We build flaps, hatches and small lifts, and now move them by hand cranks or hired-in hydraulics. We want one mains-powered electric linear actuator cylinder, pinned at both ends, for all of these frames.

1. Volume is 4,000 a year. The aim is a factory cost of 150 euro, complete and tested.
2. The stroke is 610 mm. The pins in our frames stand 920 mm apart when closed and 1,530 mm when open.
3. Both pins are 12.7 mm in diameter, in forks 32 mm wide inside. Inside the fork there is 18 mm free behind each pin, and its cheeks reach 12 mm past it toward the actuator. The forks cannot turn about the line of thrust and put no side load on the actuator.
4. It must push or pull 3,500 N at about 5 mm/s, at 25% duty. With the power off it must hold 4,500 N in either direction.
5. Each frame supplies 230 V AC, 50 Hz, 2.5 A through four cores: one live for each direction, neutral and earth. The actuator must start under full load with the mains 10% low.
6. It must stop by itself at both ends of travel and come to rest within 3 mm of the set point. A fitter must be able to set each end with hand tools, without opening anything that holds grease.
7. If the load jams, it may push or pull with no more than 5,500 N, and must work again afterwards.
8. The room across the line of thrust is 210 x 105 mm, and that line may lie anywhere in it. The supply cable's run to the frame is extra.
9. Two people lift it into place overhead, so it may weigh 11 kg at most.
10. It works outdoors from -20 to +40 °C, in dust and water jets, to IP65.

---

**What the brief comes down to**

Pins 920 mm apart when closed, less 610 mm of stroke, leave 310 mm for everything that does not travel. The worst normal load is 4,500 N held, in push and in pull. A jam can raise that to 6.6 kN before the clutch slips fully, so I size the load path for 6,600 N. Output is only 3,500 N x 5 mm/s = 17.5 W, so friction, holding and stopping matter more than power.

**Motor beside the tube**

A motor in line with the screw would be slimmest. The bare motor measures 121 mm over its end shields, so the closed length would grow to 1,041 mm. A motor set crosswise on a worm is 195 mm long with its cap and overruns the 210 mm room once the gear case is added. I therefore lay the motor parallel to the tube, 75.5 mm from the screw. That leaves about 1.5 mm between the 90 mm motor and the collar that holds the tube.

**Forty turns of the motor to one of the screw**

A two-pole motor runs at about 2,400 rpm under load. With a 5.08 mm lead, 5 mm/s needs 59 rpm at the screw, a ratio of about 40. Two spur stages would need a last wheel of some 89 teeth, 111 mm across at module 1.25, which is too big for the room. Three stages of 12:48, 14:44 and 14:45 give 40.4:1, and the largest wheel is 58 mm across.

I take 0.85 for the gears and 0.4 for the screw. The motor must then give 3,500 x 5.08 / (2π x 0.4 x 0.85 x 40.4) = 206 N mm. It is rated at 250 running and 400 from rest. A worm of about 0.5 efficiency would ask for 350 running.

The pinions are shifted by 0.3 module, which keeps 12 teeth from being undercut. Gears and intermediate shafts are 16MnCr5, hobbed and case-hardened. The motor shaft is 42CrMo4 with its pinion cut on the end.

**A screw that must not buckle or run back**

When pushing at full stroke, 618 mm of screw is in compression. At the 12.3 mm root, pinned ends give π² x 210,000 x 1,124 / 618² = 6.1 kN. A 14 mm screw of the same thread depth would buckle near 3.1 kN, so the screw is 15.9 mm, in C45. Its 6.1 kN is only 1.36 times the held load, too little overhead. Two bushes 50 mm apart hold its gear end straight, which gives about 2 x 6.1 = 12 kN; a 9 kN push at full stroke must prove it. The bronze nut has about 420 mm² of thread contact, or 8 N/mm² at rated thrust. A ball screw would save motor torque, but the cost aim rules it out.

The thread's slope is 0.115 and its friction can fall to about 0.10 under vibration, so it may run back. A spring-applied brake therefore sits on the motor shaft. With no friction at all, 4,500 N asks 4,500 x 5.08 / (2π x 40.4) = 90 N mm of it, and it gives 120.

A needle thrust bearing on each side of an 8 mm wall takes the two directions.

**Limiting the push**

From rest the motor could push well past 5,500 N. The second wheel therefore drives its shaft through six 4 mm balls, held in a detent plate by three disc springs. A slotted nut sets them to slip at 4,700 N, which is 277 N mm at the motor. That is above what starting takes and below the 324 N mm that the motor gives from rest on low mains.

**Rod, tube and play**

The rod is 28.6 x 2.5 mm S355. Its thinnest section, where the thread starts behind each crimp, is 112 mm², or 59 N/mm² at 6,600 N. An acetal ring on the nut and an acetal bushing in the tube's mouth guide it. Cold shrinks the bushing's bore by about 0.11 mm, so it has 0.25 mm of play. Heat swells the ring, which has 0.35 mm. At full stroke the guides span 86 mm, so the eye can shake about 2.5 mm each way.

**Taking the load through the case**

The rear stud clamps the castings between its nut and a hexagon head in the rear housing. A 37 mm column inside the cover carries the nut's load straight to that housing, past the 3.5 mm cover floor. In pull, the four M5 screws round the stud carry 6,600 / 4 = 1,650 N each, or 116 N/mm².

**Stopping at a set point**

Magnetic switches along the tube would need a non-magnetic tube and sealed wiring outside. I use two microswitches under the rear cover, tripped by two cams that can be set at any angle. Four small 12:56 stages turn the cams 293° over the stroke. Three stages would turn them nearly four times, and one lobe would trip again and again. The train starts from the clutch shaft, which stays geared to the screw, so a slip does not upset the setting.

The spinning rotor holds about 4 J. The brake absorbs that in 33 rad, or 0.7 mm of rod travel. With closing delay and an aiding load I estimate under 2 mm. Hard stops lie 8 mm beyond each switch.

**Air, water and mains**

The rod displaces 642 mm² x 610 mm = 392 cm³ each stroke, which a closed case would pull in past its seals. A membrane vent passes it. The flow is 0.19 l/min, against 2 l/min at 7 kPa, so the suction stays under 1 kPa. Fibre and rubber gaskets, O-rings, a rod wiper and cable glands close the rest.

The switches (10 A) and plugs (9 A) carry the 2.5 A directly, so there is no circuit board. One link cable runs back along the motor to the rear cover.

**How the pieces are made**

- **Die casting:** the two housings, cover, two motor shields and motor cap are A380. At 4,000 a year the dies replace most of the milling. Walls are about 3 mm, faces are drafted, and only seats, joints and bores carry stock, 0.6 mm on the faces.
- **Turning:** screw, thrust collar, drive nut, stud with its nut and washer, rod end, rod bushing, guide ring and cam sleeve. The screw's thread is cut and runs out into a relief.
- **Tube:** the rod, outer tube and motor shell are sawn and turned. The outer tube's rim is rolled over its bushing.
- **Moulding and sintering:** the small cam gears and the screw's tip guide are acetal; the cams are sintered steel.
- **Sheet:** the detent plate and switch plate are laser cut; gaskets, insulator and label are die cut.

Stator, rotor, brake, bearings, bushes, switches, seals and connectors are bought.

**Assembly and service**

The front housing carries everything. The screw with its rod goes in first, then the output gear, tube, motor, first intermediate shaft and clutch, and the rear housing closes on them with the stud. Cams and switches follow, then the cover and the stud nut. Two M4 screws keep the gear room shut while the cover is off. Each lid unplugs.

**Check against the brief**

- **Cost:** not costed. The castings, plain screw and directly switched motor serve it, but quotes, assembly and test time must still be added up against the 150 euro.
- **Stroke and pins:** met; 610 mm, 920 and 1,530 mm.
- **Forks:** met. The eyes are 13 mm in rounds of 25.4 and 28.6 mm. Their tips reach 14 mm behind the pin, and the stud nut starts 16 mm in front of it. The link cable's loop passes beside the rear fork and reaches 24 mm behind its pin.
- **Thrust and speed:** met by calculation at nominal mains, 206 of 250 N mm. Motor temperature at 25% duty is to be tested.
- **Holding:** met by calculation; 90 of 120 N mm at the brake, and about 12 kN before the screw buckles.
- **Supply:** current is to be tested. Starting on low mains is met by calculation: it asks 240 N mm, and the motor gives 324. Running then leaves 203 N mm against 206, so the motor slows and warms; the temperature test must cover low mains too.
- **Stopping:** about 2.5 mm with the cam sleeve's play; to be tested.
- **Setting:** not met. Hand tools do it and the gear room stays shut, but the rear pin must come out before the cover does, and a raised flap then falls. The cover needs a sealed lid over the cams, with the switch tabs shrouded, so that both pins stay in; the way to the cam screws has to be worked out.
- **Jam:** not met. I expect full slip by 5,000 N, but it varies with the screw's friction, so each unit is set on test. At a friction of 0.10 the screw's efficiency is about 0.53, and full slip comes only at 5,000 x 0.53 / 0.4 = 6.6 kN. Springs behind the thrust bearings must switch off that direction early enough for the rotor's run-on to end below 5,500 N; their travel and room are to be worked out and the jam tested.
- **Room:** met; about 185 x 93 mm with the link cable's loop.
- **Mass:** met by estimate. The drawn pieces add up to about 9.8 kg, which leaves 1.2 kg of the 11 for cables, grease and the parts still lacking. The first complete unit must be weighed.
- **IP65 and temperature:** to be tested.

Other trade-offs: only the front pin keeps the rod from turning, and the vent can be reached only with the motor off.

**Open points**

The model that follows still lacks:

- the thrust springs with their switches
- the lid over the cams

Both hold up its release, and so does the 9 kN push.

design.py (build123d, millimetres) builds the pieces and their assembly, and ends with product, the parts list, where each made piece names the folder of its shop programs. Its other words: bodies: what moves as one, the first standing still; joins: how the copies of a body hold; joints: a tree, each at 0 in the pose drawn; couples: gears, screws, belts and cables; followers: pushed along until they touch; cables: drawn only; order: each copy with the way it comes from, and how far; show: about six seconds of the product at work; stands: false if it is held, hung or bolted down; mounted: what a wall, door or bench holds; in_place: wound, tied or threaded where it sits; yearly: how many are made in a year; spec: the ratings, loads, sizes and flows of such a product; drives: what moves each axis; tools: tool points with their payload. Part 1 of 3:

FILE: design.py
"""Electric linear actuator: 230 V, 40:1, 610 mm stroke, 3,500 N, with adjustable limit switches.

Every piece is drawn with z along the rod, x toward the motor and y downward.
A station (..._AT) is a distance along the rod from the cover's rear face.
"""

from functools import cache
from math import acos, atan2, cos, degrees, hypot, pi, radians, sin, sqrt, tan

from build123d import *


def polar(radius, angle, centre=(0, 0)):
    return centre[0] + radius * cos(radians(angle)), centre[1] + radius * sin(radians(angle))


def heading(a, b):
    return degrees(atan2(b[1] - a[1], b[0] - a[0]))


def centres(stage):
    module, pinion, wheel = stage
    return module * (pinion + wheel) / 2


def tip_diameter(module, teeth, shift):
    return module * (teeth + 2 + 2 * shift)


# Ratings
STROKE = 610
EXTENDED = 76
PIN_CENTRES = 920  # retracted
OVERRUN = 8  # from each limit switch to the hard stop: the braked rod runs on for 2 at most
THRUST, SLIP_THRUST, HOLDING = 3500, 4700, 4500
MOTOR_TORQUE, START_TORQUE, BRAKE_TORQUE = 250, 400, 120  # N mm
GEAR_EFFICIENCY, SCREW_EFFICIENCY = 0.85, 0.4
EYE_D, EYE_CHAMFER = 13, 1  # for half-inch clevis pins

# Fits and stock
RUN = 0.03  # off a journal that runs in a bush
SLIP = 0.05  # off a shaft that a piece is slid on
PRESS = 0.03  # on a shaft that a piece is pressed on
END_PLAY = 0.2
LEAD_IN = 0.5
STOCK = 0.6  # on cast faces that are machined

# Gear case
SPAN = 75.5  # screw to motor
MOTOR = (SPAN, 0)
CASE_R, NOSE_R, BEVEL_X = 39.8, 38.8, -27.8
WALL, FLOOR = 3, 3.5
OUTER_DRAFT, INNER_DRAFT, BOSS_DRAFT, PLASTIC_DRAFT = 1, 2, 4, 0.7
COVER_L, REAR_L, FRONT_L = 36, 36, 14
GASKET_T, GASKET_GAP = 0.8, 0.75  # hard fibre sheet, free and under the screws' full clamp
REAR_AT = COVER_L + GASKET_GAP
FRONT_AT = REAR_AT + REAR_L + GASKET_GAP
CASE_SCREWS = [(-23, -33), (23, -33), (-23, 33), (23, 33), (109, 0)]
CASE_SCREW_L, CASE_HEAD_DEPTH, CASE_TAP_DEPTH, CASE_BOSS_D = 80, 5, 13, 12
DOWELS = [CASE_SCREWS[2], CASE_SCREWS[4]]  # hollow, round two of the screws
DOWEL_D, DOWEL_L, DOWEL_DEPTH, DOWEL_ROOM = 7, 10, 4, 0.5
GASKET_SCREW_HOLE, GASKET_DOWEL_HOLE = 5.5, DOWEL_D + 0.4  # ISO 273 for M5; the gasket drops over both dowels
GASKET_WALL, GASKET_GROW = WALL + 0.2, 0.6  # its inner edge, along the wall and round the screw bosses
HOUSING_SCREWS = [(42, -30), (72, 30)]  # keep the gears shut while the cover is off
HOUSING_SCREW_L, HOUSING_PAD_H, HOUSING_TAP_DEPTH, HOUSING_BOSS_D = 45, 2, 7.5, 9.5
COVER_BOSS_D, COVER_BOSS_H = 51, 2
COLUMN_D, COLUMN_AT = 37, 32  # takes the stud nut's load through the cover
STUD_SEAL, COVER_PILOT_AT = (31.2, 3.8), 5  # counterbore for an O-ring 27.5 x 2, and the bore that centres it on the stud
SEAL_LEAD_L, SEAL_LEAD_ANGLE = 1.2, 30  # leads the O-ring in
COVER_GLAND = (94, -12)
GLAND_D, GLAND_PITCH, GLAND_THREAD_L, GLAND_L, GLAND_WALL = 16, 1.5, 8, 27, 6.5  # M16 x 1.5
CABLE_D, CORE_D = 8.5, 2

# Front housing, from its gasket face
PAD_X, PAD_Z = 27.5, 16
COLLAR_D, COLLAR_Z = 58, 44
LOBE_Z, LOBE_W = 38, 8
THRUST_WALL = (16, 24)  # its two bearing seats
PEDESTAL_D, PEDESTAL_Z, PEDESTAL_PLATE = 60, 22, 4.5
PEDESTAL_SEAL = (54, 2, 1.15)  # groove for an O-ring 52.5 x 1.5: mean diameter, width, depth
PILOT_D = 20
RIB_ANGLE = 45  # under the thrust wall
AIR_HOLE, AIR_HOLE_D = (-19, 0), 4  # through that wall: the air that the rod displaces passes to the gears and the vent
VENT, VENT_SEAT_D, VENT_SEAT_Z = (40, 26), 17, 16  # low on the face, in the shelter of the motor
VENT_THREAD, VENT_THREAD_L, VENT_AF, VENT_L = (12, 1.5), 10, 16, 6.5  # M12 x 1.5 membrane vent

# Gearing: module, pinion, wheel
STAGE_1, STAGE_2, STAGE_3 = (0.7, 12, 48), (1, 14, 44), (1.25, 14, 45)
SHIFT, BACKLASH = 0.3, 0.05
CLUSTER_ANGLE = 220
CLUSTER = polar(centres(STAGE_1), CLUSTER_ANGLE, MOTOR)
FOLD = degrees(acos((centres(STAGE_3) ** 2 + hypot(*CLUSTER) ** 2 - centres(STAGE_2) ** 2) / (2 * centres(STAGE_3) * hypot(*CLUSTER))))
CLUTCH = polar(centres(STAGE_3), heading((0, 0), CLUSTER) + FOLD)
JOURNAL_D, BUSH_D, BUSH_L, BUSH_FLANGE = 8, 12, 8, 2  # ISO 2795 flanged bush
BUSH_BOSS_D, BUSH_DEPTH, SPOT_FACE_D = 18, 7, 20
REAR_PAD_Z, FRONT_PAD_Z = 4.5, 10  # seats of the bush flanges
SHAFTS_AT = REAR_AT + REAR_PAD_Z + BUSH_FLANGE + END_PLAY
SHAFT_L = FRONT_AT + FRONT_PAD_Z - BUSH_FLANGE - END_PLAY - SHAFTS_AT  # shoulder to shoulder
FIRST_WHEEL_W, FIRST_WHEEL_BORE, CLUSTER_PINION_W = 8, 10, 17
OUTPUT_W, OUTPUT_L, OUTPUT_HUB_D = 12, 17, 27  # the hub backs the whole thrust washer
KEY_W, KEY_L, KEY_SEAT, KEYWAY_TO = 4, 14, 2.5, 7.8  # DIN 6885

# Ball detent clutch, from the shaft's rear shoulder
CLUTCH_SEAT_D, CLUTCH_PINION_W, CLUTCH_WHEEL_W = 12, 14, 9
TONGUE_SLOT_W, TONGUE_SLOT_FLOOR, TONGUE_PLAY = 4, 4.2, 0.2
BALL_D, BALLS, BALL_CIRCLE_R, BALL_POCKET, DETENT_D = 4, 6, 12, (4.1, 2.8), 2.65
DETENT_PLATE_D, DETENT_PLATE_T = 33, 2.5
DISC_SPRING_FREE, DISC_SPRING_FITTED, DISC_SPRINGS = 1.6, 1.5, 3  # DIN 2093 C25: 170 N as set for the slip thrust
NEEDLE_D, NEEDLE_WASHER_T, NEEDLE_CAGE_T = 26, 1, 2  # AXK 1226 between AS 1226
CLUTCH_WHEEL_Z = SHAFT_L - CLUTCH_PINION_W - NEEDLE_WASHER_T - CLUTCH_WHEEL_W
BALL_Z = CLUTCH_WHEEL_Z + BALL_POCKET[1] - BALL_D / 2
DETENT_PLATE_Z = BALL_Z - sqrt(BALL_D**2 - DETENT_D**2) / 2 - DETENT_PLATE_T
CLUTCH_NUT_Z = DETENT_PLATE_Z - DISC_SPRINGS * DISC_SPRING_FITTED
CLUTCH_THREAD, CLUTCH_RELIEF_D, CLUTCH_RELIEF_L = (12, 1), 10.6, 1.5
CLUTCH_THREAD_END = CLUTCH_NUT_Z + 0.8  # the nut meets no shoulder: it sets the springs
SLOTTED_NUT, TAB_W, TAB_WASHER_T = (22, 4), 3, 1  # KM 1 with MB 1
TAIL_D, TAIL_FLAT, TAIL_FLAT_L, TAIL_Z = 4, 1.5, 5.6, -14.5  # carries the cam pinion

# Rear stud
STUD_D, STUD_TIP_AT, STUD_EYE_AT = 25.4, -43, -29
STUD_THREAD = (28, 1.5)
STUD_SEAT_D = STUD_THREAD[0] - SLIP
STUD_WASHER_D, STUD_WASHER_T, STUD_NUT_AF, STUD_NUT_T = 40, 4, 36, 7
STUD_NUT_AT = -COVER_BOSS_H - STUD_WASHER_T - STUD_NUT_T
STUD_HEAD_AF, STUD_HEAD_T, STUD_SEAT_Z, STUD_BOSS_Z = 32, 10, 2, 11  # in a hexagon pocket of the rear housing
STUD_HEAD_AT = REAR_AT + STUD_SEAT_Z
TAIL_BUSH = (10, 14, 10)

# Screw and nut
LEAD, THREAD_D, ROOT_D, NUT_MINOR_D, NUT_MAJOR_D = 5.08, 15.875, 12.3, 12.9, 16.4  # 5/8 inch stub trapezoid
GROOVE_FLOOR, FLANK = 2.1, 15
SCREW_JOURNAL_D, SCREW_NUT_THREAD, SCREW_TIP_THREAD = 12, (12, 1), (10, 1.5)
WALL_BUSH = (12, 14, 6)  # ISO 3547: it ends short of both bearing seats, inside the needles' track
NEEDLE_T = 2 * NEEDLE_WASHER_T + NEEDLE_CAGE_T
OUTPUT_AT = FRONT_AT + THRUST_WALL[0] - NEEDLE_T - OUTPUT_L
THRUST_COLLAR_D, THRUST_COLLAR_T = 32, 5
SHOULDER_AT = FRONT_AT + THRUST_WALL[1] + NEEDLE_T + THRUST_COLLAR_T
NUT_L, NUT_FLANGE, NUT_SEAT, NUT_COUNTERBORE = 38, (33, 4), (26.5, 14), (17, 6)
GUIDE_SKIRT, GUIDE_PLAY, GUIDE_GRIP = 8, 0.35, 0.08  # the guide ring reaches back over the collar; its play outlasts heat
GUIDE_VENTS, GUIDE_VENT_D = [polar(20.3, 45 + 90 * k) for k in range(4)], 3
RETRACTED_AT = SHOULDER_AT + OVERRUN
NUT_AT = RETRACTED_AT + EXTENDED
THREAD_END_AT = RETRACTED_AT + STROKE + OVERRUN + NUT_L
SCREW_AT, LAND_L, SCREW_RELIEF_D, SCREW_RELIEF_L = 38, 5, ROOT_D - 0.2, 9
THREAD_AT = SHOULDER_AT + LAND_L + SCREW_RELIEF_L
TIP_SLEEVE, TIP_WASHER, TIP_L = (10.1, 16, 10), (10.5, 20, 2), 28  # the steel sleeve takes the nut's clamp and the stop's force
TIP_GUIDE_GAP = 0.7  # to each washer: room for the gate's vestige, whichever way round the guide is pressed on
TIP_GUIDE_BORE, TIP_GUIDE_L = TIP_SLEEVE[1] - 0.1, TIP_SLEEVE[2] - 2 * TIP_GUIDE_GAP
KEY_AT = OUTPUT_AT + OUTPUT_L / 2

# Rod and outer tube
TUBE_D, TUBE_WALL, TUBE_END_AT = 50.8, 1.6, 810
TUBE_AT = FRONT_AT + THRUST_WALL[1]
TUBE_L = TUBE_END_AT - TUBE_AT
SOCKET_D, TUBE_PRESS = 50.5, 0.08
MOUTH_D, MOUTH_R = 49, 3  # the rim is rolled over the bushing
RIM_T = (TUBE_D - MOUTH_D) / 2
RIM_TIP_T, RIM_LEAD_L = 0.4, 1.8  # until then it is a cone that leads the O-ring in
RIM_RISE = MOUTH_R - RIM_T + RIM_TIP_T
BUSHING_D, BUSHING_L, BUSHING_PLAY = MOUTH_D - SLIP, 24, 0.25  # the play outlasts frost
MOUTH_SEAL = (MOUTH_D - 3.2, 16, 18.7)  # groove for an O-ring 45.5 x 2: floor, from, to
WIPER_D, WIPER_L, WIPER_SQUEEZE, WIPER_LIP = 41.3, 5, 0.2, (38.5, 1.5)  # it snaps in behind the lip
ROD_D, ROD_WALL = 28.6, 2.5
ROD_THREAD, ROD_THREAD_L = (25, 1.5), 27
ROD_END_L, ROD_EYE_BACK, ROD_END_SPIGOT = 45, 14, 24
ROD_L = STUD_EYE_AT + PIN_CENTRES + ROD_EYE_BACK - ROD_END_L - RETRACTED_AT - NUT_SEAT[1]
ROD_AT = NUT_AT + NUT_SEAT[1]
CRIMP_D, CRIMP_L = 24.4, 6  # once its thread is tight, each end of the rod is crimped down onto a knurled land
ROD_MOUTH_D, ROD_NECK_D = ROD_THREAD[0] + 0.4, ROD_D - 0.9  # its bore before that, and its outside after

# Motor, from the pedestal's face
MOTOR_AT = FRONT_AT + PEDESTAL_Z
MOTOR_D, SHELL_WALL = 90, 2.5
SHIELD_FACE_Z, SHELL_Z, SHELL_L, FAR_RIM_T, FAR_PLATEAU_T = 1.5, 22, 95, 3, 5.5
FAR_Z = SHELL_Z + SHELL_L
DECK_Z = FAR_Z + FAR_PLATEAU_T  # the far shield's outer face
SPIGOT_L, DRIVE_REGISTER_D, SHIELD_BORE_D = 6, 85.5, 79.5
SPIGOT_SEAL = (2, 1.15, 2.6)  # groove for an O-ring of 1.5 cord: width, depth, from the shoulder
STATOR_D, STATOR_BORE, STATOR_Z, STACK_L, WINDING_D, WINDING_HEAD, AIR_GAP = 86, 44, 41, 50, 66, 16, 0.3
ROTOR_BORE, STATOR_PRESS = 15, 0.08
BEARING = (12, 32, 10)  # 6201
BEARINGS_Z = (5, 106)
WAVE_FREE, WAVE_FITTED = 2.5, 1.5
PINION_Z, PINION_W = -23, 10
NECK_D, NECK_END, SHAFT_NOSE_D, BEARING_SEAT_D = 6.8, -4, 11, BEARING[0] + 0.01  # the hob runs out into the neck; seats k6
MOTOR_SCREWS = [polar(21, CLUSTER_ANGLE + 60 + 120 * k) for k in range(3)]
MOTOR_TAP_DEPTH = 9
BOLT_CIRCLE_R = 36
TIE_RODS, TIE_ROD_L = [polar(BOLT_CIRCLE_R, a) for a in (90, 270)], 138
TIE_SLEEVE, WINDING_RELIEF_R = (5.4, 6.4, 98), 5  # each tie rod runs in an insulating tube, 2.5 from the end turns
SEAL_WASHER_T = 1
NOTCH_ANGLES, NOTCH_W, NOTCH_DEPTH = (58, 238), 15, 6
CAP_SCREWS = [polar(BOLT_CIRCLE_R, a) for a in NOTCH_ANGLES]
CAP_GASKET_T, CAP_GASKET_GAP = 1, 0.8
CAP_Z, CAP_L, CAP_BORE, CAP_END_T = FAR_Z + FAR_RIM_T + CAP_GASKET_GAP, 74, 84.4, 3
LINK_GLAND, SUPPLY_GLAND = (2, -27), (-2, 27)
GLAND_SEAT_Z = CAP_L - CAP_END_T + GLAND_WALL
LEAD_HOLE, LEAD_HOLE_D = (8, -26), 8
PROTECTOR_R, PROTECTOR_ANGLE = 28, -20
PROTECTOR = polar(PROTECTOR_R, PROTECTOR_ANGLE)
LABEL_AT, LABEL_W, LABEL_ARC, LABEL_T = 144, 59, 200, 0.2
TIES_AT, TIE_W, TIE_T, TIE_HEAD_ANGLE = (116, 204), 4.8, 1.2, 162
CABLE_RUN = polar((MOTOR_D + CABLE_D) / 2 + LABEL_T, -9)
AXIS_H = MOTOR_D / 2 + TIE_T

# Spring-applied brake on the far shield
BRAKE_D, BRAKE_L, BRAKE_FLANGE_T, BRAKE_PILOT = 37, 31, 2.5, (12, 1.5)
BRAKE_SCREWS = [polar(23, a) for a in NOTCH_ANGLES]
BRAKE_ROTOR_D, BRAKE_ROTOR_Z, BRAKE_ROTOR_T = 27, 3, 5
BRAKE_BORE, BRAKE_FLAT, BRAKE_FLAT_L = 6, 2.5, 8
BRAKE_SEAT_D, SHAFT_END_Z = BRAKE_BORE + 0.01, DECK_Z + BRAKE_ROTOR_Z + BRAKE_ROTOR_T + 1

# Earth points, capacitor and connectors
MOTOR_EARTH, CASE_EARTH, CAP_EARTH, COVER_EARTH = (-28, 4), (28, -14), (-31, 0), (99, 10)
EARTH_BOSS_D, EARTH_BOSS_H, EARTH_SEAT_D, EARTH_TAP_DEPTH = 9, 9, 12, 8  # each seat is spot-faced and left bare
CAP_BOSS_Z, COVER_EARTH_AT = CAP_L - CAP_END_T - EARTH_BOSS_H - 0.5, FLOOR + EARTH_BOSS_H
LUG_T, LUG_REACH, LOCK_WASHER_T = 0.8, 12, 0.5
CAPACITOR, CAPACITOR_SIZE, CAPACITOR_EAR = (31, 0), (48, 38, 26), (5, 1.5)  # it hangs in the cap, away from the motor's heat
SOCKET_SIZE, SOCKET_FLANGE, PLUG_L, PLUG_NOSE_L, POLE_PITCH = (22, 11, 14), (17, 7, 3), 10, 10, 4.2
SOCKET_HOLES = [(x, -SOCKET_SIZE[1] / 2 - 3.2) for x in (3.5, 13.5)]
POLES = [(side * POLE_PITCH / 2, SOCKET_SIZE[2] / 2 + row * POLE_PITCH) for row in (1, 0, -1) for side in (-1, 1)]
DECK_SOCKET, PLATE_SOCKET = (25, -14), (41, 21)

# Limit switches
CAM_STAGE, CAM_BACKLASH, CAM_WHEEL_W, CAM_LEVEL = (0.6, 12, 56), 0.08, 2.5, 3
IDLER_PIN = polar(centres(CAM_STAGE), 30, CLUTCH)
DRUM_PIN = polar(centres(CAM_STAGE), -45, IDLER_PIN)
CAM_PIN_D, CAM_BORE, SLEEVE_BORE, PIN_BOSS = 3, 3.2, 3.05, (-2.5, 5.5)
CAM_PIN_SEAT_D = CAM_PIN_D - 0.02  # reamed H7 for the m6 pins, which only this press fit holds
IDLERS_AT = REAR_AT + PIN_BOSS[0]
CAM_PINION_L = 5.5
DRUM_D, DRUM_L, DRUM_BORE, DRUM_HUB_L, IDLER_L = 8, 19.5, 6, 3.8, 2 * CAM_LEVEL - 0.1
POSTS, POST_H, POST_TAP_DEPTH = [(42, -14), (88, 20)], 15.5, 7
SWITCH_PLATE_T, INSULATOR_T = 2, 0.5
PLATE_LOCK_WASHER = (3.2, 6, 0.4)  # DIN 6798 A, under each of the plate's screws
SWITCH_PLATE_AT = REAR_AT - POST_H - SWITCH_PLATE_T
CAM_R, CAM_W, CAM_GAP, LOBE_R = 10.5, 6, 1, 13
DWELL_ANGLE, RAMP_ANGLE = 8, 40  # half the lobe's top; the ramp lifts the roller 0.1 for each mm of stroke
CAM_SCREW = (3, 0.5)
ROLLER_R, TRIP_R, PRETRAVEL, OVERTRAVEL = 2.4, 14.4, 5, 5.5  # the arm's travel in degrees; the lobe's top takes 4 of the overtravel
RAMP_R = TRIP_R * cos(radians(RAMP_ANGLE)) - ROLLER_R  # the circle that the straight ramp is tangent to
RAMP_NORMAL = DWELL_ANGLE + degrees(acos(RAMP_R / LOBE_R))
TRIP_ANGLE = RAMP_NORMAL - RAMP_ANGLE
SWITCH_SIZE, SWITCH_MIDDLE_X, SWITCH_FACE_R, SWITCH_TAB_L, SWITCH_TURN = (19.8, 9.5, 6.4), 6, 19.9, 3.5, 100
SWITCH_HOLES = [(SWITCH_MIDDLE_X + side * 4.75, SWITCH_FACE_R + 6.6) for side in (-1, 1)]
SWITCH_TABS = [SWITCH_MIDDLE_X + side * 8 for side in (1, 0, -1)]  # common, normally open, normally closed
ARM_HINGE, ARM_W = (14.2, 19.5), 3.2
FENCE_R, FENCE_T, FENCE_ANGLES, FENCE_AT = 15.6, 3.2, (-120, 40), 17.5  # in the cover, keeps the cores off the cams


# ---------------------------------------------------------------- shared features

UP = (Align.CENTER, Align.CENTER, Align.MIN)
HERE = [(0, 0)]


def contour(start, *steps, inside=False, edge=LEAD_IN):
    """The (radius, z) line of a shaft or bore that runs from start through steps of (diameter, end).
    Outside corners are chamfered, except beside a relief."""
    way, open_end = (-1, 1000) if inside else (1, 0)
    radii = [open_end, *(d / 2 for d, _ in steps), open_end]
    ends = [start, *(z for _, z in steps)]
    relief = [0 < k < len(radii) - 1 and way * r < min(way * radii[k - 1], way * radii[k + 1]) for k, r in enumerate(radii)]
    line = []
    for k in range(1, len(radii) - 1):
        for other, z, inward in ((k - 1, ends[k - 1], 1), (k + 1, ends[k], -1)):
            rise = way * (radii[k] - radii[other])
            size = 0 if rise < 0.3 or relief[other] else min(edge, rise * 0.6)
            line += [(radii[k] - way * size, z), (radii[k], z + inward * size)][::inward] if size else [(radii[k], z)]
    return line


def section(outside, inside=None):
    """Half the section of a turned piece, in the XZ plane."""
    inside = inside or [(0, outside[0][1]), (0, outside[-1][1])]
    with BuildSketch(Plane.XZ) as half:
        with BuildLine():
            Polyline(*outside, *inside[::-1], close=True)
        make_face()
    return half.sketch


def ring(bore, outside, length, edge=0):
    with BuildPart() as part:
        revolve(section(contour(0, (outside, length), edge=edge), contour(0, (bore, length), inside=True, edge=edge)), Axis.Z)
    return part.part


def drill(places, d, mouth, end, point=False, chamfer=0):
    """Holes along z from mouth to end, with a drill's point or a chamfered mouth."""
    way = 1 if end > mouth else -1
    lip = [(d / 2 + chamfer, mouth), (d / 2, mouth + way * chamfer)] if chamfer else [(d / 2, mouth)]
    with BuildPart(mode=Mode.PRIVATE) as hole:
        revolve(section([*lip, (d / 2, end)], [(0, mouth), (0, end + way * point * d / 2 * tan(radians(20)))]), Axis.Z)
    with Locations(*places):
        add(hole.part, mode=Mode.SUBTRACT)


def tap_drill_depth(pitch, depth):
    return depth + 2.5 * pitch


def tap(places, d, pitch, mouth, way, depth):
    """Blind tapped holes: the thread at its major diameter, and the tap drill beyond it."""
    drill(places, d, mouth, mouth + way * depth)
    drill(places, d - pitch, mouth, mouth + way * tap_drill_depth(pitch, depth), point=True)


def cross_drill(d, z, angle, start, end, chamfer=0):
    """A hole square to the axis, from radius start in to radius end."""
    with Locations(Rot(0, 0, angle) * Pos(0, 0, z) * Rot(0, 90, 0)):
        drill(HERE, d, start, end, chamfer=chamfer)


def eye(d, z):
    """The hole for a clevis pin through a round of diameter d, countersunk at both ends."""
    for angle in (0, 180):
        cross_drill(EYE_D, z, angle, d / 2, -1, chamfer=EYE_CHAMFER)


def boss(places, d, foot, top, draft=BOSS_DRAFT, root=0.8):
    """Drafted bosses, d across at the top, with a fillet at the foot; they reach a little into the wall."""
    way = 1 if top > foot else -1
    base = d / 2 + abs(top - foot) * tan(radians(draft))
    skirt = base + root + 0.1
    with BuildSketch(Plane.XZ) as half:
        Polygon((0, top), (d / 2, top), (base, foot), (skirt, foot), (skirt, foot - way), (0, foot - way), align=None)
        fillet(half.vertices().sort_by_distance((base, foot))[0], root)
    with BuildPart(mode=Mode.PRIVATE) as one:
        revolve(half.sketch, Axis.Z)
    with Locations(*places):
        add(one.part)


def core(places, d, mouth, end, draft=BOSS_DRAFT, corner=0):
    """Cored holes, d across at their narrow end."""
    with BuildSketch(Plane.XZ) as half:
        Polygon((0, end), (d / 2, end), (d / 2 + abs(end - mouth) * tan(radians(draft)), mouth), (0, mouth), align=None)
        if corner:
            fillet(half.vertices().sort_by_distance((d / 2, end))[0], corner)
    with BuildPart(mode=Mode.PRIVATE) as one:
        revolve(half.sketch, Axis.Z)
    with Locations(*places):
        add(one.part, mode=Mode.SUBTRACT)


def earth_boss(place, foot, seat):
    """A cored boss with stock on its seat."""
    top = seat + (STOCK if seat > foot else -STOCK)
    boss([place], EARTH_BOSS_D, foot, top)
    core([place], 2.5, top, (seat + 3 * foot) / 4, draft=2.5)


def earth_seat(place, seat, way):
    """Spot-faces an earth boss, and taps it along way."""
    drill([place], EARTH_SEAT_D, seat - way, seat)
    tap([place], 4, 0.7, seat, way, EARTH_TAP_DEPTH)


def drafted(sketch, start, end, draft, corner=0):
    """A sketch drawn out from start to end, narrowing as it goes, its far edge rounded."""
    way = 1 if end > start else -1
    face = sketch.face().moved(Pos(0, 0, start))
    face = face if face.normal_at().Z * way > 0 else -face
    with BuildPart(mode=Mode.PRIVATE) as part:
        extrude(face, abs(end - start), taper=draft)
        if corner:
            fillet(part.faces().sort_by(Axis.Z)[0 if way < 0 else -1].edges(), corner)
    return part.part


def disc(d):
    with BuildSketch() as sketch:
        Circle(d / 2)
    return sketch.sketch


def slot(a, b, width):
    with BuildSketch() as sketch:
        with Locations(((a[0] + b[0]) / 2, (a[1] + b[1]) / 2)):
            SlotCenterToCenter(hypot(b[0] - a[0], b[1] - a[1]), width, rotation=heading(a, b))
    return sketch.sketch


def hexagon(across_flats, rotation=0):
    with BuildSketch() as sketch:
        RegularPolygon(across_flats / 2, 6, major_radius=False, rotation=rotation)
    return sketch.sketch


def hexagon_corners(across_flats, start, end):
    """The turned outline of a hexagon whose corners are chamfered at 30 degrees."""
    flat, corner = across_flats / 2 - 0.2, across_flats / sqrt(3) + 0.2
    drop = (corner - flat) * tan(radians(30))
    return [(flat, start), (corner, start + drop), (corner, end - drop), (flat, end)]


@cache
def gear_outline(module, teeth, shift, backlash):
    """Involute teeth of 20 degrees, the first on +x."""
    pitch_r, pressure = module * teeth / 2, radians(20)
    base_r, tip_r = pitch_r * cos(pressure), tip_diameter(module, teeth, shift) / 2
    root_r, fillet_r = tip_r - 2.25 * module, 0.25 * module
    thickness = module * (pi / 2 + 2 * shift * tan(pressure)) - backlash

    def half_angle(r):
        roll = acos(min(base_r / r, 1))
        return degrees(thickness / (2 * pitch_r) + tan(pressure) - pressure - tan(roll) + roll)

    foot_r = root_r + fillet_r
    flank = [(r, half_angle(r)) for r in (foot_r + (tip_r - foot_r) * k / 4 for k in range(5))]
    toe = flank[0][1] + degrees(fillet_r / root_r)
    blend = (root_r + 0.3 * fillet_r, flank[0][1] + 0.3 * degrees(fillet_r / root_r))
    edges = []
    for k in range(teeth):
        middle = 360 * k / teeth
        for side in (-1, 1):
            edges.append(Edge.make_spline([Vector(polar(r, middle + side * a)) for r, a in [(root_r, toe), blend, *flank]]))
        edges.append(Edge.make_three_point_arc(*(polar(tip_r, middle + side * flank[-1][1]) for side in (-1, 0, 1))))
        edges.append(Edge.make_three_point_arc(*(polar(root_r, middle + a) for a in (toe, 180 / teeth, 360 / teeth - toe))))
    outline = Face(Wire(edges))
    return outline if outline.normal_at().Z > 0 else -outline


def pinion_of(stage):
    return stage[0], stage[1], SHIFT


def wheel_of(stage):
    return stage[0], stage[2], -SHIFT


def teeth(gear, start, end, backlash=BACKLASH):
    extrude(gear_outline(*gear, backlash).moved(Pos(0, 0, start)), end - start)


def hob(gear, start, end):
    """Cuts the gaps between the teeth out of a turned blank."""
    blank = Face(Wire.make_circle(tip_diameter(*gear) / 2 + 0.2), [gear_outline(*gear, BACKLASH).outer_wire()])
    extrude(blank.moved(Pos(0, 0, start)), end - start, dir=(0, 0, 1), mode=Mode.SUBTRACT)


def trapezoid_thread(floor_d, open_d, start, turns):
    """Cuts a right-hand groove that passes +x at start and at every lead after it."""
    mouth = GROOVE_FLOOR / 2 + abs(open_d - floor_d) / 2 * tan(radians(FLANK))
    with BuildSketch(Plane.XZ) as groove:
        Polygon((floor_d / 2, -GROOVE_FLOOR / 2), (open_d / 2, -mouth), (open_d / 2, mouth), (floor_d / 2, GROOVE_FLOOR / 2), align=None)
    turn = Solid.sweep(groove.sketch.face(), Edge.make_helix(LEAD, LEAD, floor_d / 2), is_frenet=True)
    with Locations(*[(0, 0, start + k * LEAD) for k in range(turns)]):
        add(turn, mode=Mode.SUBTRACT)


# ---------------------------------------------------------------- gear case

@cache
def case_outline(inset=0):
    """Half round at the motor's end, bevelled at the tube's."""
    half, nose = CASE_R - inset, NOSE_R - inset
    touch = heading((0, 0), (BEVEL_X, CASE_R)) + degrees(acos(NOSE_R / hypot(BEVEL_X, CASE_R)))
    corner = (nose - half * sin(radians(touch))) / cos(radians(touch))
    with BuildSketch() as outline:
        with BuildLine():
            Polyline(polar(nose, -touch), (corner, -half), (SPAN, -half))
            ThreePointArc((SPAN, -half), (SPAN + half, 0), (SPAN, half))
            Polyline((SPAN, half), (corner, half), polar(nose, touch))
            ThreePointArc(polar(nose, touch), (-nose, 0), polar(nose, -touch))
        make_face()
        fillet([v for v in outline.vertices() if abs(v.X - corner) < 0.01], 2.5)
    return outline.sketch


@cache
def case_pocket(housing_bosses, wall=WALL, grow=0):
    """The room inside the wall and the screw bosses."""
    with BuildSketch() as pocket:
        add(case_outline(wall))
        smooth = [v.center() for v in pocket.vertices()]
        with Locations(*CASE_SCREWS):
            Circle(CASE_BOSS_D / 2 + grow, mode=Mode.SUBTRACT)
        for x, y in HOUSING_SCREWS if housing_bosses else []:
            with Locations((x, 1.25 * y)):
                SlotCenterToCenter(abs(y) / 2, HOUSING_BOSS_D + 2 * grow, rotation=90, mode=Mode.SUBTRACT)
        on_wall = case_outline(wall).wire()
        fillet([v for v in pocket.vertices() if on_wall.distance_to(v) < 0.01 and all((v.center() - s).length > 0.01 for s in smooth)], 2.8)
    return pocket.sketch


@cache
def cover_casting():
    rim = COVER_L + STOCK
    with BuildPart() as part:
        add(drafted(case_outline(), rim, 0, OUTER_DRAFT, corner=0.6))
        add(drafted(case_pocket(False), rim, FLOOR, INNER_DRAFT, corner=1.2), mode=Mode.SUBTRACT)
        add(drafted(disc(COVER_BOSS_D + 0.6), 0.5, -COVER_BOSS_H, 8, corner=0.6))
        boss(HERE, COLUMN_D, FLOOR, COLUMN_AT + STOCK, draft=INNER_DRAFT, root=1.5)
        for screw in CASE_SCREWS[:4]:  # ribs from the column to the screw bosses
            angle = heading((0, 0), screw)
            add(drafted(slot(polar(17, angle), polar(36, angle), 4), FLOOR - 1, 24, INNER_DRAFT))
        boss([COVER_GLAND], GLAND_D + 5, FLOOR, GLAND_WALL)
        earth_boss(COVER_EARTH, FLOOR, COVER_EARTH_AT)
        with BuildSketch(mode=Mode.PRIVATE) as fence:
            with BuildLine():
                CenterArc(DRUM_PIN, FENCE_R, FENCE_ANGLES[0], FENCE_ANGLES[1] - FENCE_ANGLES[0])
            SlotArc(fence.pending_edges[0], FENCE_T)
        add(drafted(fence.sketch, FLOOR - 1, FENCE_AT, INNER_DRAFT))
        core(HERE, STUD_THREAD[0] + 0.4, rim, COVER_PILOT_AT, draft=1.7)
        core(HERE, STUD_THREAD[0] - 1.6, COVER_PILOT_AT, -COVER_BOSS_H, draft=BOSS_DRAFT)
        core([COVER_GLAND], GLAND_D - 3, GLAND_WALL, 0)
        core(CASE_SCREWS, 9, 0, CASE_HEAD_DEPTH)
        core(CASE_SCREWS, 5.5, rim, CASE_HEAD_DEPTH, draft=1.7)
    return part.part


def make_cover():
    with BuildPart() as part:
        add(cover_casting())
        split(bisect_by=Plane.XY.offset(COVER_L), keep=Keep.BOTTOM)
        drill(HERE, COLUMN_D + 3, COVER_L, COLUMN_AT)
        drill(HERE, STUD_SEAL[0], -COVER_BOSS_H, STUD_SEAL[1] - COVER_BOSS_H)
        core(HERE, STUD_SEAL[0], -COVER_BOSS_H, SEAL_LEAD_L - COVER_BOSS_H, draft=SEAL_LEAD_ANGLE)
        drill(HERE, STUD_THREAD[0], -COVER_BOSS_H, COVER_PILOT_AT)
        earth_seat(COVER_EARTH, COVER_EARTH_AT, -1)
        drill([COVER_GLAND], GLAND_D, 0, GLAND_WALL)
    return part.part


CLUSTER_BOSS_Z, CLUTCH_BOSS_Z = REAR_PAD_Z - BUSH_DEPTH - 2, REAR_PAD_Z - BUSH_L + BUSH_FLANGE - 0.5
COLUMN_SEAT_Z = COLUMN_AT - REAR_AT  # milled together with the cover gasket's face, since the cover bears on both


@cache
def rear_housing_casting():
    rim, pad = REAR_L + STOCK, REAR_PAD_Z + STOCK
    with BuildPart() as part:
        add(drafted(case_outline(), rim, -STOCK, OUTER_DRAFT))
        add(drafted(case_pocket(True), rim, FLOOR, INNER_DRAFT, corner=1.2), mode=Mode.SUBTRACT)
        add(drafted(case_pocket(False, GASKET_WALL, GASKET_GROW), -STOCK, 0, BOSS_DRAFT), mode=Mode.SUBTRACT)  # leaves stock under the cover gasket
        # Toward the gears
        boss(HERE, STUD_HEAD_AF + 11, FLOOR, STUD_BOSS_Z)
        for screw in CASE_SCREWS[:4]:  # ribs take the thrust from the walls to the stud
            angle = heading((0, 0), screw)
            add(drafted(slot(polar(21, angle), polar(34.5, angle), 4.5), FLOOR - 1, STUD_BOSS_Z - 0.5, BOSS_DRAFT))
        add(drafted(hexagon(STUD_HEAD_AF + 1.5, 30), STUD_BOSS_Z, STUD_SEAT_Z, BOSS_DRAFT), mode=Mode.SUBTRACT)
        boss([CLUSTER, CLUTCH], BUSH_BOSS_D, FLOOR, pad)
        boss([IDLER_PIN, DRUM_PIN], 7, FLOOR, PIN_BOSS[1])
        # Toward the cover
        boss(HERE, COLUMN_D + 1, 0, COLUMN_SEAT_Z - STOCK)
        boss([CLUSTER], BUSH_BOSS_D - 1, 0, CLUSTER_BOSS_Z)
        boss([CLUTCH], BUSH_BOSS_D - 1, 0, CLUTCH_BOSS_Z)
        boss([IDLER_PIN, DRUM_PIN], 7, 0, PIN_BOSS[0])
        boss(HOUSING_SCREWS, 8.5, 0, -HOUSING_PAD_H)
        boss(POSTS, 6, 0, -POST_H, draft=2.5)
        earth_boss(CASE_EARTH, 0, -EARTH_BOSS_H)
        core(HERE, STUD_THREAD[0] - 1.6, STUD_SEAT_Z, COLUMN_SEAT_Z - STOCK)
        core([CLUSTER], BUSH_D - 1.6, pad, REAR_PAD_Z - BUSH_DEPTH + STOCK)
        core([CLUTCH], BUSH_D - 1.6, pad, CLUTCH_BOSS_Z)
        for places, d, foot in ((CASE_SCREWS, 5.4, -STOCK), (HOUSING_SCREWS, 4.4, -HOUSING_PAD_H)):
            core(places, d, rim, REAR_L / 2, draft=2.2)
            core(places, d, foot, REAR_L / 2, draft=2.2)
    return part.part


def make_rear_housing():
    with BuildPart() as part:
        add(rear_housing_casting())
        split(bisect_by=Plane.XY.offset(REAR_L), keep=Keep.BOTTOM)
        with BuildSketch():  # the cover gasket's face
            add(case_outline())
            add(case_pocket(False, GASKET_WALL + 0.3, GASKET_GROW + 0.3), mode=Mode.SUBTRACT)
        extrude(amount=STOCK, dir=(0, 0, -1), mode=Mode.SUBTRACT)
        drill(HERE, COLUMN_D + 3, COLUMN_SEAT_Z - 1, COLUMN_SEAT_Z)
        drill([CLUSTER, CLUTCH], SPOT_FACE_D, REAR_PAD_Z + 2, REAR_PAD_Z)
        drill([CLUSTER], BUSH_D, REAR_PAD_Z, REAR_PAD_Z - BUSH_DEPTH, chamfer=0.3)
        drill([CLUTCH], BUSH_D, REAR_PAD_Z, CLUTCH_BOSS_Z, chamfer=0.3)
        drill(HERE, STUD_THREAD[0], STUD_SEAT_Z, COLUMN_SEAT_Z)
        drill(DOWELS, DOWEL_D, REAR_L, REAR_L - DOWEL_L + DOWEL_DEPTH - DOWEL_ROOM, chamfer=0.3)
        drill([IDLER_PIN, DRUM_PIN], CAM_PIN_SEAT_D, *PIN_BOSS, chamfer=0.3)
        tap(POSTS, 3, 0.5, -POST_H, 1, POST_TAP_DEPTH)
        earth_seat(CASE_EARTH, -EARTH_BOSS_H, 1)
    return part.part


RECESS_Z, HOLLOW_Z = THRUST_WALL[1] - 4.5, PEDESTAL_Z - PEDESTAL_PLATE


@cache
def front_housing_casting():
    plate, pad, seat = FRONT_L - FLOOR, FRONT_PAD_Z - STOCK, THRUST_WALL[0] - STOCK
    with BuildPart() as part:
        add(drafted(case_outline(), -STOCK, PAD_Z, 1.5, corner=1))
        with BuildSketch(Plane.XZ):  # the pad stands above the rest of the face
            Polygon((PAD_X, FRONT_L), (2 * SPAN, FRONT_L), (2 * SPAN, PAD_Z + 1), (PAD_X - 1, PAD_Z + 1), align=None)
        extrude(amount=CASE_R + 1, both=True, mode=Mode.SUBTRACT)
        add(drafted(case_pocket(True), -STOCK, plate, 3, corner=1.2), mode=Mode.SUBTRACT)
        add(drafted(disc(COLLAR_D + 1.4), FRONT_L - 1, COLLAR_Z, 1.3, corner=1))
        for screw in CASE_SCREWS[:4]:  # lobes over the screw ends brace the collar
            angle = heading((0, 0), screw)
            loft([slot(polar(22, angle), screw, LOBE_W).face().moved(Pos(0, 0, FRONT_L - 1)), slot(polar(22, angle), polar(37, angle), 5).face().moved(Pos(0, 0, LOBE_Z))])
        boss([MOTOR], PEDESTAL_D - 0.6, FRONT_L, PEDESTAL_Z + STOCK, draft=2.5)
        add(drafted(slot((CLUTCH[0] - 8, CLUTCH[1]), (CLUTCH[0] + 10, CLUTCH[1]), BUSH_BOSS_D), FRONT_L - 1, FRONT_PAD_Z + BUSH_DEPTH + 2.5, BOSS_DRAFT, corner=1))
        boss(CASE_SCREWS[4:], 8.5, FRONT_L, 19)
        boss([VENT], VENT_SEAT_D, FRONT_L, VENT_SEAT_Z + STOCK)
        # Cored from the gear side
        core(HERE, 48, plate - 1, RECESS_Z, corner=1.2)
        with BuildSketch(mode=Mode.PRIVATE) as hollow:
            with Locations(MOTOR):
                Circle(PEDESTAL_D / 2 - 2.9)
            rim = hollow.wire()
            for place, d in ((HOUSING_SCREWS[1], HOUSING_BOSS_D + 1.6), (CLUSTER, BUSH_BOSS_D + 1)):
                with Locations(place):
                    Circle(d / 2, mode=Mode.SUBTRACT)
                fillet(hollow.vertices().filter_by(lambda v: rim.distance_to(v) < 0.01).sort_by_distance(place)[:2], 3)
        add(drafted(hollow.sketch, plate - 2, HOLLOW_Z, BOSS_DRAFT, corner=0.8), mode=Mode.SUBTRACT)
        boss(HERE, NEEDLE_D + 1, RECESS_Z, seat)
        boss([CLUSTER, CLUTCH], BUSH_BOSS_D - 1, plate, pad, root=0.5)
        with PolarLocations(0, 4, start_angle=RIB_ANGLE):
            add(drafted(slot((10, 0), (25, 0), 4.6), RECESS_Z + 1, THRUST_WALL[0] + 1, 6))
        core(HERE, SOCKET_D - 2.2, COLLAR_Z, THRUST_WALL[1] + STOCK, draft=2.3, corner=0.8)
        core(HERE, WALL_BUSH[1] - 1.8, seat, THRUST_WALL[1] + STOCK)
        core([MOTOR], PILOT_D - 1.4, HOLLOW_Z, PEDESTAL_Z + STOCK)
        core([VENT], VENT_THREAD[0] - 3, plate, VENT_SEAT_Z + STOCK)
        core([CLUSTER, CLUTCH], BUSH_D - 1.6, pad, FRONT_PAD_Z + BUSH_DEPTH - STOCK)
        core([(SPAN + x, y) for x, y in MOTOR_SCREWS], 5.4, PEDESTAL_Z + STOCK, HOLLOW_Z)
        core(CASE_SCREWS, 2.7, -STOCK, CASE_TAP_DEPTH, draft=2.8)
        core(HOUSING_SCREWS, 2.3, -STOCK, 8, draft=3.3)
    return part.part


def make_front_housing():
    mean, width, depth = PEDESTAL_SEAL
    with BuildPart() as part:
        add(front_housing_casting())
        split(bisect_by=Plane.XY, keep=Keep.TOP)
        drill([MOTOR], PEDESTAL_D + 1, PEDESTAL_Z + 1, PEDESTAL_Z)
        drill([MOTOR], PILOT_D, PEDESTAL_Z, HOLLOW_Z, chamfer=LEAD_IN)
        with Locations((*MOTOR, PEDESTAL_Z - depth)):
            add(ring(mean - width, mean + width, depth), mode=Mode.SUBTRACT)
        drill(HERE, SOCKET_D, COLLAR_Z, THRUST_WALL[1], chamfer=LEAD_IN)
        drill(HERE, NEEDLE_D + 4, THRUST_WALL[0] - 1, THRUST_WALL[0])
        drill(HERE, WALL_BUSH[1], *THRUST_WALL, chamfer=0.3)
        drill([AIR_HOLE], AIR_HOLE_D, RECESS_Z, THRUST_WALL[1])
        drill([VENT], SPOT_FACE_D, VENT_SEAT_Z + 1, VENT_SEAT_Z)
        drill([VENT], VENT_THREAD[0], VENT_SEAT_Z, FRONT_L - FLOOR)
        drill([CLUSTER, CLUTCH], SPOT_FACE_D, FRONT_PAD_Z - 2, FRONT_PAD_Z)
        drill([CLUSTER, CLUTCH], BUSH_D, FRONT_PAD_Z, FRONT_PAD_Z + BUSH_DEPTH, chamfer=0.3)
        drill(DOWELS, DOWEL_D, 0, DOWEL_DEPTH, chamfer=0.3)
        drill(DOWELS, DOWEL_D - 0.2, 0, DOWEL_DEPTH + DOWEL_ROOM)
        tap(CASE_SCREWS, 5, 0.8, 0, 1, CASE_TAP_DEPTH)
        tap(HOUSING_SCREWS, 4, 0.7, 0, 1, HOUSING_TAP_DEPTH)
    return part.part


def case_gasket(housing_bosses):
    with BuildPart() as part:
        with BuildSketch():
            add(case_outline(0.1))
            add(case_pocket(housing_bosses, GASKET_WALL, GASKET_GROW), mode=Mode.SUBTRACT)
        extrude(amount=GASKET_T)
        drill(CASE_SCREWS, GASKET_SCREW_HOLE, 0, GASKET_T)
        if housing_bosses:
            drill(DOWELS, GASKET_DOWEL_HOLE, 0, GASKET_T)
            drill(HOUSING_SCREWS, 4.5, 0, GASKET_T)
    return part.part


def make_cover_gasket():
    return case_gasket(False)


def make_housing_gasket():
    return case_gasket(True)


# The stud's zero is the cover's rear face.
STUD_THREAD_SPAN = (STUD_NUT_AT - 1, -COVER_BOSS_H - 1.5)
STUD_SHANK = contour(STUD_TIP_AT, (STUD_D, STUD_THREAD_SPAN[0]), (STUD_THREAD[0], STUD_THREAD_SPAN[1]), (STUD_SEAT_D, STUD_HEAD_AT), edge=1)[:-2] + [(STUD_SEAT_D / 2, STUD_HEAD_AT)]
STUD_BUSH_DEPTH = TAIL_BUSH[2] + 2


def make_rear_stud():
    top = STUD_HEAD_AT + STUD_HEAD_T
    with BuildPart() as part:
        revolve(section(STUD_SHANK + hexagon_corners(STUD_HEAD_AF, STUD_HEAD_AT, top)), Axis.Z)
        extrude(hexagon(STUD_HEAD_AF), 100, both=True, mode=Mode.INTERSECT)
        drill(HERE, TAIL_BUSH[1], top, top - STUD_BUSH_DEPTH, point=True, chamfer=LEAD_IN)
        eye(STUD_D, STUD_EYE_AT)
    return part.part


def make_stud_nut():
    with BuildPart() as part:
        revolve(section(hexagon_corners(STUD_NUT_AF, 0, STUD_NUT_T)), Axis.Z)
        extrude(hexagon(STUD_NUT_AF), STUD_NUT_T, mode=Mode.INTERSECT)
        drill(HERE, STUD_THREAD[0], 0, STUD_NUT_T)
    return part.part


STUD_WASHER = contour(0, (STUD_WASHER_D, STUD_WASHER_T)), contour(0, (STUD_THREAD[0] + 0.3, STUD_WASHER_T), inside=True, edge=0)


def make_stud_washer():
    with BuildPart() as part:
        revolve(section(*STUD_WASHER), Axis.Z)
    return part.part


# ---------------------------------------------------------------- gearing

CLUSTER_TEETH = (SHAFT_L - FIRST_WHEEL_W - CLUSTER_PINION_W, SHAFT_L - FIRST_WHEEL_W)
CLUTCH_TEETH = (SHAFT_L - CLUTCH_PINION_W, SHAFT_L)
CLUSTER_SHAFT = (-BUSH_L, (JOURNAL_D - RUN, 0), (11, CLUSTER_TEETH[0]), (tip_diameter(*pinion_of(STAGE_2)), CLUSTER_TEETH[1]),
                 (FIRST_WHEEL_BORE + PRESS, SHAFT_L), (JOURNAL_D - RUN, SHAFT_L + BUSH_L))
CLUTCH_SHAFT = (TAIL_Z, (TAIL_D + PRESS, -BUSH_L - 0.7), (JOURNAL_D - RUN, 0), (CLUTCH_THREAD[0], CLUTCH_THREAD_END), (CLUTCH_RELIEF_D, CLUTCH_THREAD_END + CLUTCH_RELIEF_L),
                (CLUTCH_SEAT_D - RUN, CLUTCH_TEETH[0]), (tip_diameter(*pinion_of(STAGE_3)), SHAFT_L), (JOURNAL_D - RUN, SHAFT_L + BUSH_L))
TONGUE_SLOT = (-TONGUE_SLOT_W / 2, DETENT_PLATE_Z + DETENT_PLATE_T)  # the centres of its two ends


def make_cluster_shaft():
    with BuildPart() as part:
        revolve(section(contour(*CLUSTER_SHAFT, edge=0.3)), Axis.Z)
        hob(pinion_of(STAGE_2), *CLUSTER_TEETH)
    return part.part

def make_clutch_shaft():
    with BuildPart() as part:
        revolve(section(contour(*CLUTCH_SHAFT, edge=0.3)), Axis.Z)
        hob(pinion_of(STAGE_3), *CLUTCH_TEETH)
        for side in (1, -1):
            with BuildSketch(Plane.YZ.offset(side * TONGUE_SLOT_FLOOR)):
                add(slot(*[(0, z) for z in TONGUE_SLOT], TONGUE_SLOT_W))
            extrude(amount=CLUTCH_SEAT_D, dir=(side, 0, 0), mode=Mode.SUBTRACT)
        with Locations((TAIL_FLAT + 1, 0, TAIL_Z)):
            Box(2, 2 * TAIL_D, TAIL_FLAT_L, align=UP, mode=Mode.SUBTRACT)
    return part.part


def wheel_blank(stage, width, bore, *hub):
    return (0, (tip_diameter(*wheel_of(stage)), width), *hub), (0, (bore, hub[-1][1] if hub else width))


FIRST_WHEEL = wheel_blank(STAGE_1, FIRST_WHEEL_W, FIRST_WHEEL_BORE)
CLUTCH_WHEEL = wheel_blank(STAGE_2, CLUTCH_WHEEL_W, CLUTCH_SEAT_D)
OUTPUT_GEAR = wheel_blank(STAGE_3, OUTPUT_W, SCREW_JOURNAL_D, (OUTPUT_HUB_D, OUTPUT_L))
BALL_PLACES = [polar(BALL_CIRCLE_R, 360 * k / BALLS) for k in range(BALLS)]


def wheel_section(blank):
    return section(contour(*blank[0], edge=0.3), contour(*blank[1], inside=True))


def make_first_wheel():
    with BuildPart() as part:
        revolve(wheel_section(FIRST_WHEEL), Axis.Z)
        hob(wheel_of(STAGE_1), 0, FIRST_WHEEL_W)
    return part.part


def make_clutch_wheel():
    with BuildPart() as part:
        revolve(wheel_section(CLUTCH_WHEEL), Axis.Z)
        hob(wheel_of(STAGE_2), 0, CLUTCH_WHEEL_W)
        drill(BALL_PLACES, BALL_POCKET[0], 0, BALL_POCKET[1])
    return part.part


def make_output_gear():
    with BuildPart() as part:
        revolve(wheel_section(OUTPUT_GEAR), Axis.Z)
        hob(wheel_of(STAGE_3), 0, OUTPUT_W)
        Box(KEYWAY_TO, KEY_W, OUTPUT_L, align=(Align.MIN, Align.CENTER, Align.MIN), mode=Mode.SUBTRACT)
    return part.part


def make_detent_plate():
    """Two opposed tongues slide in the shaft's slots and keep its bore free of side load, so that it can lift off the balls under overload."""
    with BuildPart() as part:
        with BuildSketch():
            Circle(DETENT_PLATE_D / 2)
            Circle((CLUTCH_SEAT_D + TONGUE_PLAY) / 2, mode=Mode.SUBTRACT)
            with PolarLocations(TONGUE_SLOT_FLOOR + TONGUE_PLAY, 2):
                Rectangle(TONGUE_SLOT_W, TONGUE_SLOT_W - TONGUE_PLAY, align=(Align.MIN, Align.CENTER))
        extrude(amount=DETENT_PLATE_T)
        drill(BALL_PLACES, DETENT_D, 0, DETENT_PLATE_T)
    return part.part


# ---------------------------------------------------------------- screw and nut

# The screw's zero is the shoulder that the thrust collar bears on.
SCREW_NUT_SPAN = (OUTPUT_AT - 14 - SHOULDER_AT, OUTPUT_AT + 1 - SHOULDER_AT)
THREAD_SPAN = (THREAD_AT - SHOULDER_AT, THREAD_END_AT - SHOULDER_AT)
LEAD_SCREW = (SCREW_AT - SHOULDER_AT, (TAIL_BUSH[0] - RUN, SCREW_NUT_SPAN[0]), (SCREW_NUT_THREAD[0], SCREW_NUT_SPAN[1]), (SCREW_JOURNAL_D - RUN, -THRUST_COLLAR_T),
              (SCREW_JOURNAL_D + PRESS, 0), (THREAD_D, LAND_L), (SCREW_RELIEF_D, THREAD_SPAN[0]), (THREAD_D, THREAD_SPAN[1]), (SCREW_TIP_THREAD[0], THREAD_SPAN[1] + TIP_L))
SCREW_GROOVE_Z = THREAD_SPAN[0] - 2


def make_lead_screw():
    with BuildPart() as part:
        revolve(section(contour(*LEAD_SCREW)), Axis.Z)
        with BuildSketch(Plane.YZ.offset(SCREW_JOURNAL_D / 2 - KEY_SEAT)):
            with Locations((0, KEY_AT - SHOULDER_AT)):
                SlotOverall(KEY_L, KEY_W, rotation=90)
        extrude(amount=KEY_W, mode=Mode.SUBTRACT)
        trapezoid_thread(ROOT_D, THREAD_D + 0.5, SCREW_GROOVE_Z, int((THREAD_SPAN[1] - SCREW_GROOVE_Z) / LEAD) + 2)
    return part.part


THRUST_COLLAR = contour(0, (THRUST_COLLAR_D, THRUST_COLLAR_T)), contour(0, (SCREW_JOURNAL_D, THRUST_COLLAR_T), inside=True)


def make_thrust_collar():
    with BuildPart() as part:
        revolve(section(*THRUST_COLLAR), Axis.Z)
    return part.part


THREAD_RELIEF = (ROD_THREAD[0] - 2.3, 3)


def rod_spigot(shoulder, end):
    """The line of what goes into the rod, in the order of rising z: from the shoulder a land, a relief and the thread."""
    way = 1 if end > shoulder else -1
    land_end, thread_start = shoulder + way * CRIMP_L, shoulder + way * (CRIMP_L + THREAD_RELIEF[1])
    land, relief, crest = CRIMP_D / 2, THREAD_RELIEF[0] / 2, ROD_THREAD[0] / 2
    return [(land, shoulder), (land, land_end), (relief, land_end), (relief, thread_start), (crest, thread_start), (crest, end - way), (crest - 1, end)][::way]


NUT_LAND_END = NUT_SEAT[1] + CRIMP_L
DRIVE_NUT = (contour(0, NUT_FLANGE, NUT_SEAT)[:-2] + [(NUT_SEAT[0] / 2, NUT_SEAT[1]), *rod_spigot(NUT_SEAT[1], NUT_L)],
             contour(0, NUT_COUNTERBORE, (NUT_MINOR_D, NUT_L), inside=True))
NUT_GROOVE_Z = NUT_COUNTERBORE[1] - 2


def make_drive_nut():
    with BuildPart() as part:
        revolve(section(*DRIVE_NUT), Axis.Z)
        trapezoid_thread(NUT_MAJOR_D, NUT_MINOR_D - 0.5, NUT_GROOVE_Z, int((NUT_L - NUT_GROOVE_Z) / LEAD) + 2)
    return part.part


# The guide ring's zero is the face toward the rod.
GUIDE_SEAT_L = NUT_SEAT[1] - NUT_FLANGE[1] - END_PLAY
GUIDE_L = GUIDE_SEAT_L + NUT_FLANGE[1] + GUIDE_SKIRT
GUIDE_RING = (contour(0, (TUBE_D - 2 * TUBE_WALL - GUIDE_PLAY, GUIDE_L)),
              contour(0, (NUT_SEAT[0] - GUIDE_GRIP, GUIDE_SEAT_L), (NUT_FLANGE[0] + 1, GUIDE_L), inside=True, edge=0.3))


def make_guide_ring():
    """Bears in the tube all round; air and grease pass through its holes."""
    with BuildPart() as part:
        revolve(section(*GUIDE_RING), Axis.Z)
        drill(GUIDE_VENTS, GUIDE_VENT_D, 0, GUIDE_L)
    return part.part


def tip_guide_moulding():
    """Grease and air pass between its fins."""
    hub_r, fin_r = TIP_GUIDE_BORE / 2 + 2, ROD_D / 2 - ROD_WALL - 0.2
    with BuildPart() as part:
        with BuildSketch() as outline:
            Circle(hub_r)
            with PolarLocations(0, 6):
                Rectangle(2 * fin_r, 3, align=(Align.MIN, Align.CENTER))
            Circle(fin_r, mode=Mode.INTERSECT)
            fillet([v for v in outline.vertices() if hypot(v.X, v.Y) < hub_r + 0.2], 0.8)
        extrude(amount=TIP_GUIDE_L, taper=PLASTIC_DRAFT)
        core(HERE, TIP_GUIDE_BORE - 0.6, TIP_GUIDE_L, 0, draft=0.5)
    return part.part


def make_tip_guide():
    with BuildPart() as part:
        add(tip_guide_moulding())
        drill(HERE, TIP_GUIDE_BORE, 0, TIP_GUIDE_L)
    return part.part


# ---------------------------------------------------------------- rod and outer tube

def rod_lines(neck_d, mouth_d):
    """Outside and bore of the rod, with these diameters over the knurled lands."""
    end = [(neck_d / 2 - 0.3, 0), (neck_d / 2, 0.3), *[(neck_d / 2, CRIMP_L), (ROD_D / 2, CRIMP_L + 1)] * (neck_d < ROD_D)]
    bore = contour(0, (mouth_d, CRIMP_L), (ROD_D - 2 * ROD_WALL, ROD_L - CRIMP_L), (mouth_d, ROD_L), inside=True, edge=0)
    return end + [(r, ROD_L - z) for r, z in end[::-1]], bore


def rod_tube(neck_d, mouth_d):
    with BuildPart() as part:
        revolve(section(*rod_lines(neck_d, mouth_d)), Axis.Z)
        for end, way in ((0, 1), (ROD_L, -1)):
            drill(HERE, ROD_THREAD[0], end + way * CRIMP_L, end + way * ROD_THREAD_L)
    return part.part


def make_rod():
    return rod_tube(ROD_NECK_D, CRIMP_D)


ROD_END_RELIEF = (-CRIMP_L - THREAD_RELIEF[1], -CRIMP_L)
ROD_END = [*rod_spigot(0, -ROD_END_SPIGOT), (ROD_D / 2 - 0.3, 0), (ROD_D / 2, 0.3), (ROD_D / 2, ROD_END_L - 1.5), (ROD_D / 2 - 1.5, ROD_END_L)]


def make_rod_end():
    with BuildPart() as part:
        revolve(section(ROD_END), Axis.Z)
        eye(ROD_D, ROD_END_L - ROD_EYE_BACK)
    return part.part


TUBE_SEAT_L = COLLAR_Z - THRUST_WALL[1] + 0.5
BUSHING_Z = TUBE_L - RIM_TIP_T - BUSHING_L


def tube_lines(length, lead_in=False):
    """Outside and bore of the tube before its rim is rolled."""
    foot, bore = (SOCKET_D + TUBE_PRESS) / 2, TUBE_D / 2 - TUBE_WALL
    outside = [(foot - LEAD_IN, 0), (foot, LEAD_IN), (foot, TUBE_SEAT_L), (TUBE_D / 2, TUBE_SEAT_L + LEAD_IN), (TUBE_D / 2, length)]
    mouth = [(MOUTH_D / 2, length - RIM_LEAD_L), (TUBE_D / 2 - RIM_TIP_T, length)] if lead_in else [(MOUTH_D / 2, length)]
    return outside, [(bore, 0), (bore, BUSHING_Z), (MOUTH_D / 2, BUSHING_Z), *mouth]


def make_outer_tube():
    with BuildPart() as part:
        revolve(section(*tube_lines(TUBE_L - RIM_RISE)), Axis.Z)
        with BuildSketch(Plane.XZ):
            with Locations((TUBE_D / 2 - MOUTH_R, TUBE_L - RIM_RISE)):
                Ellipse(MOUTH_R, RIM_RISE)
                Circle(MOUTH_R - RIM_T, mode=Mode.SUBTRACT)
                Rectangle(MOUTH_R, MOUTH_R, align=Align.MIN, mode=Mode.INTERSECT)
        revolve(axis=Axis.Z)
    return part.part


# The bushing's zero is its foot, on the shoulder of the tube's counterbore.
BUSHING_AT, WIPER_Z = TUBE_AT + BUSHING_Z, BUSHING_L - WIPER_LIP[1] - WIPER_L
UNDER_RIM = 1.7  # chamfer
ROD_BUSHING = (contour(0, (BUSHING_D, BUSHING_L), edge=0.3)[:2] + [(BUSHING_D / 2, BUSHING_L - UNDER_RIM), (BUSHING_D / 2 - UNDER_RIM, BUSHING_L)],
               contour(0, (ROD_D + BUSHING_PLAY, WIPER_Z), (WIPER_LIP[0], BUSHING_L), inside=True))


def make_rod_bushing():
    floor, start, end = MOUTH_SEAL
    with BuildPart() as part:
        revolve(section(*ROD_BUSHING), Axis.Z)
        drill(HERE, WIPER_D - WIPER_SQUEEZE, WIPER_Z + WIPER_L, WIPER_Z)
        with Locations((0, 0, start)):
            add(ring(floor, TUBE_D, end - start), mode=Mode.SUBTRACT)
    return part.part
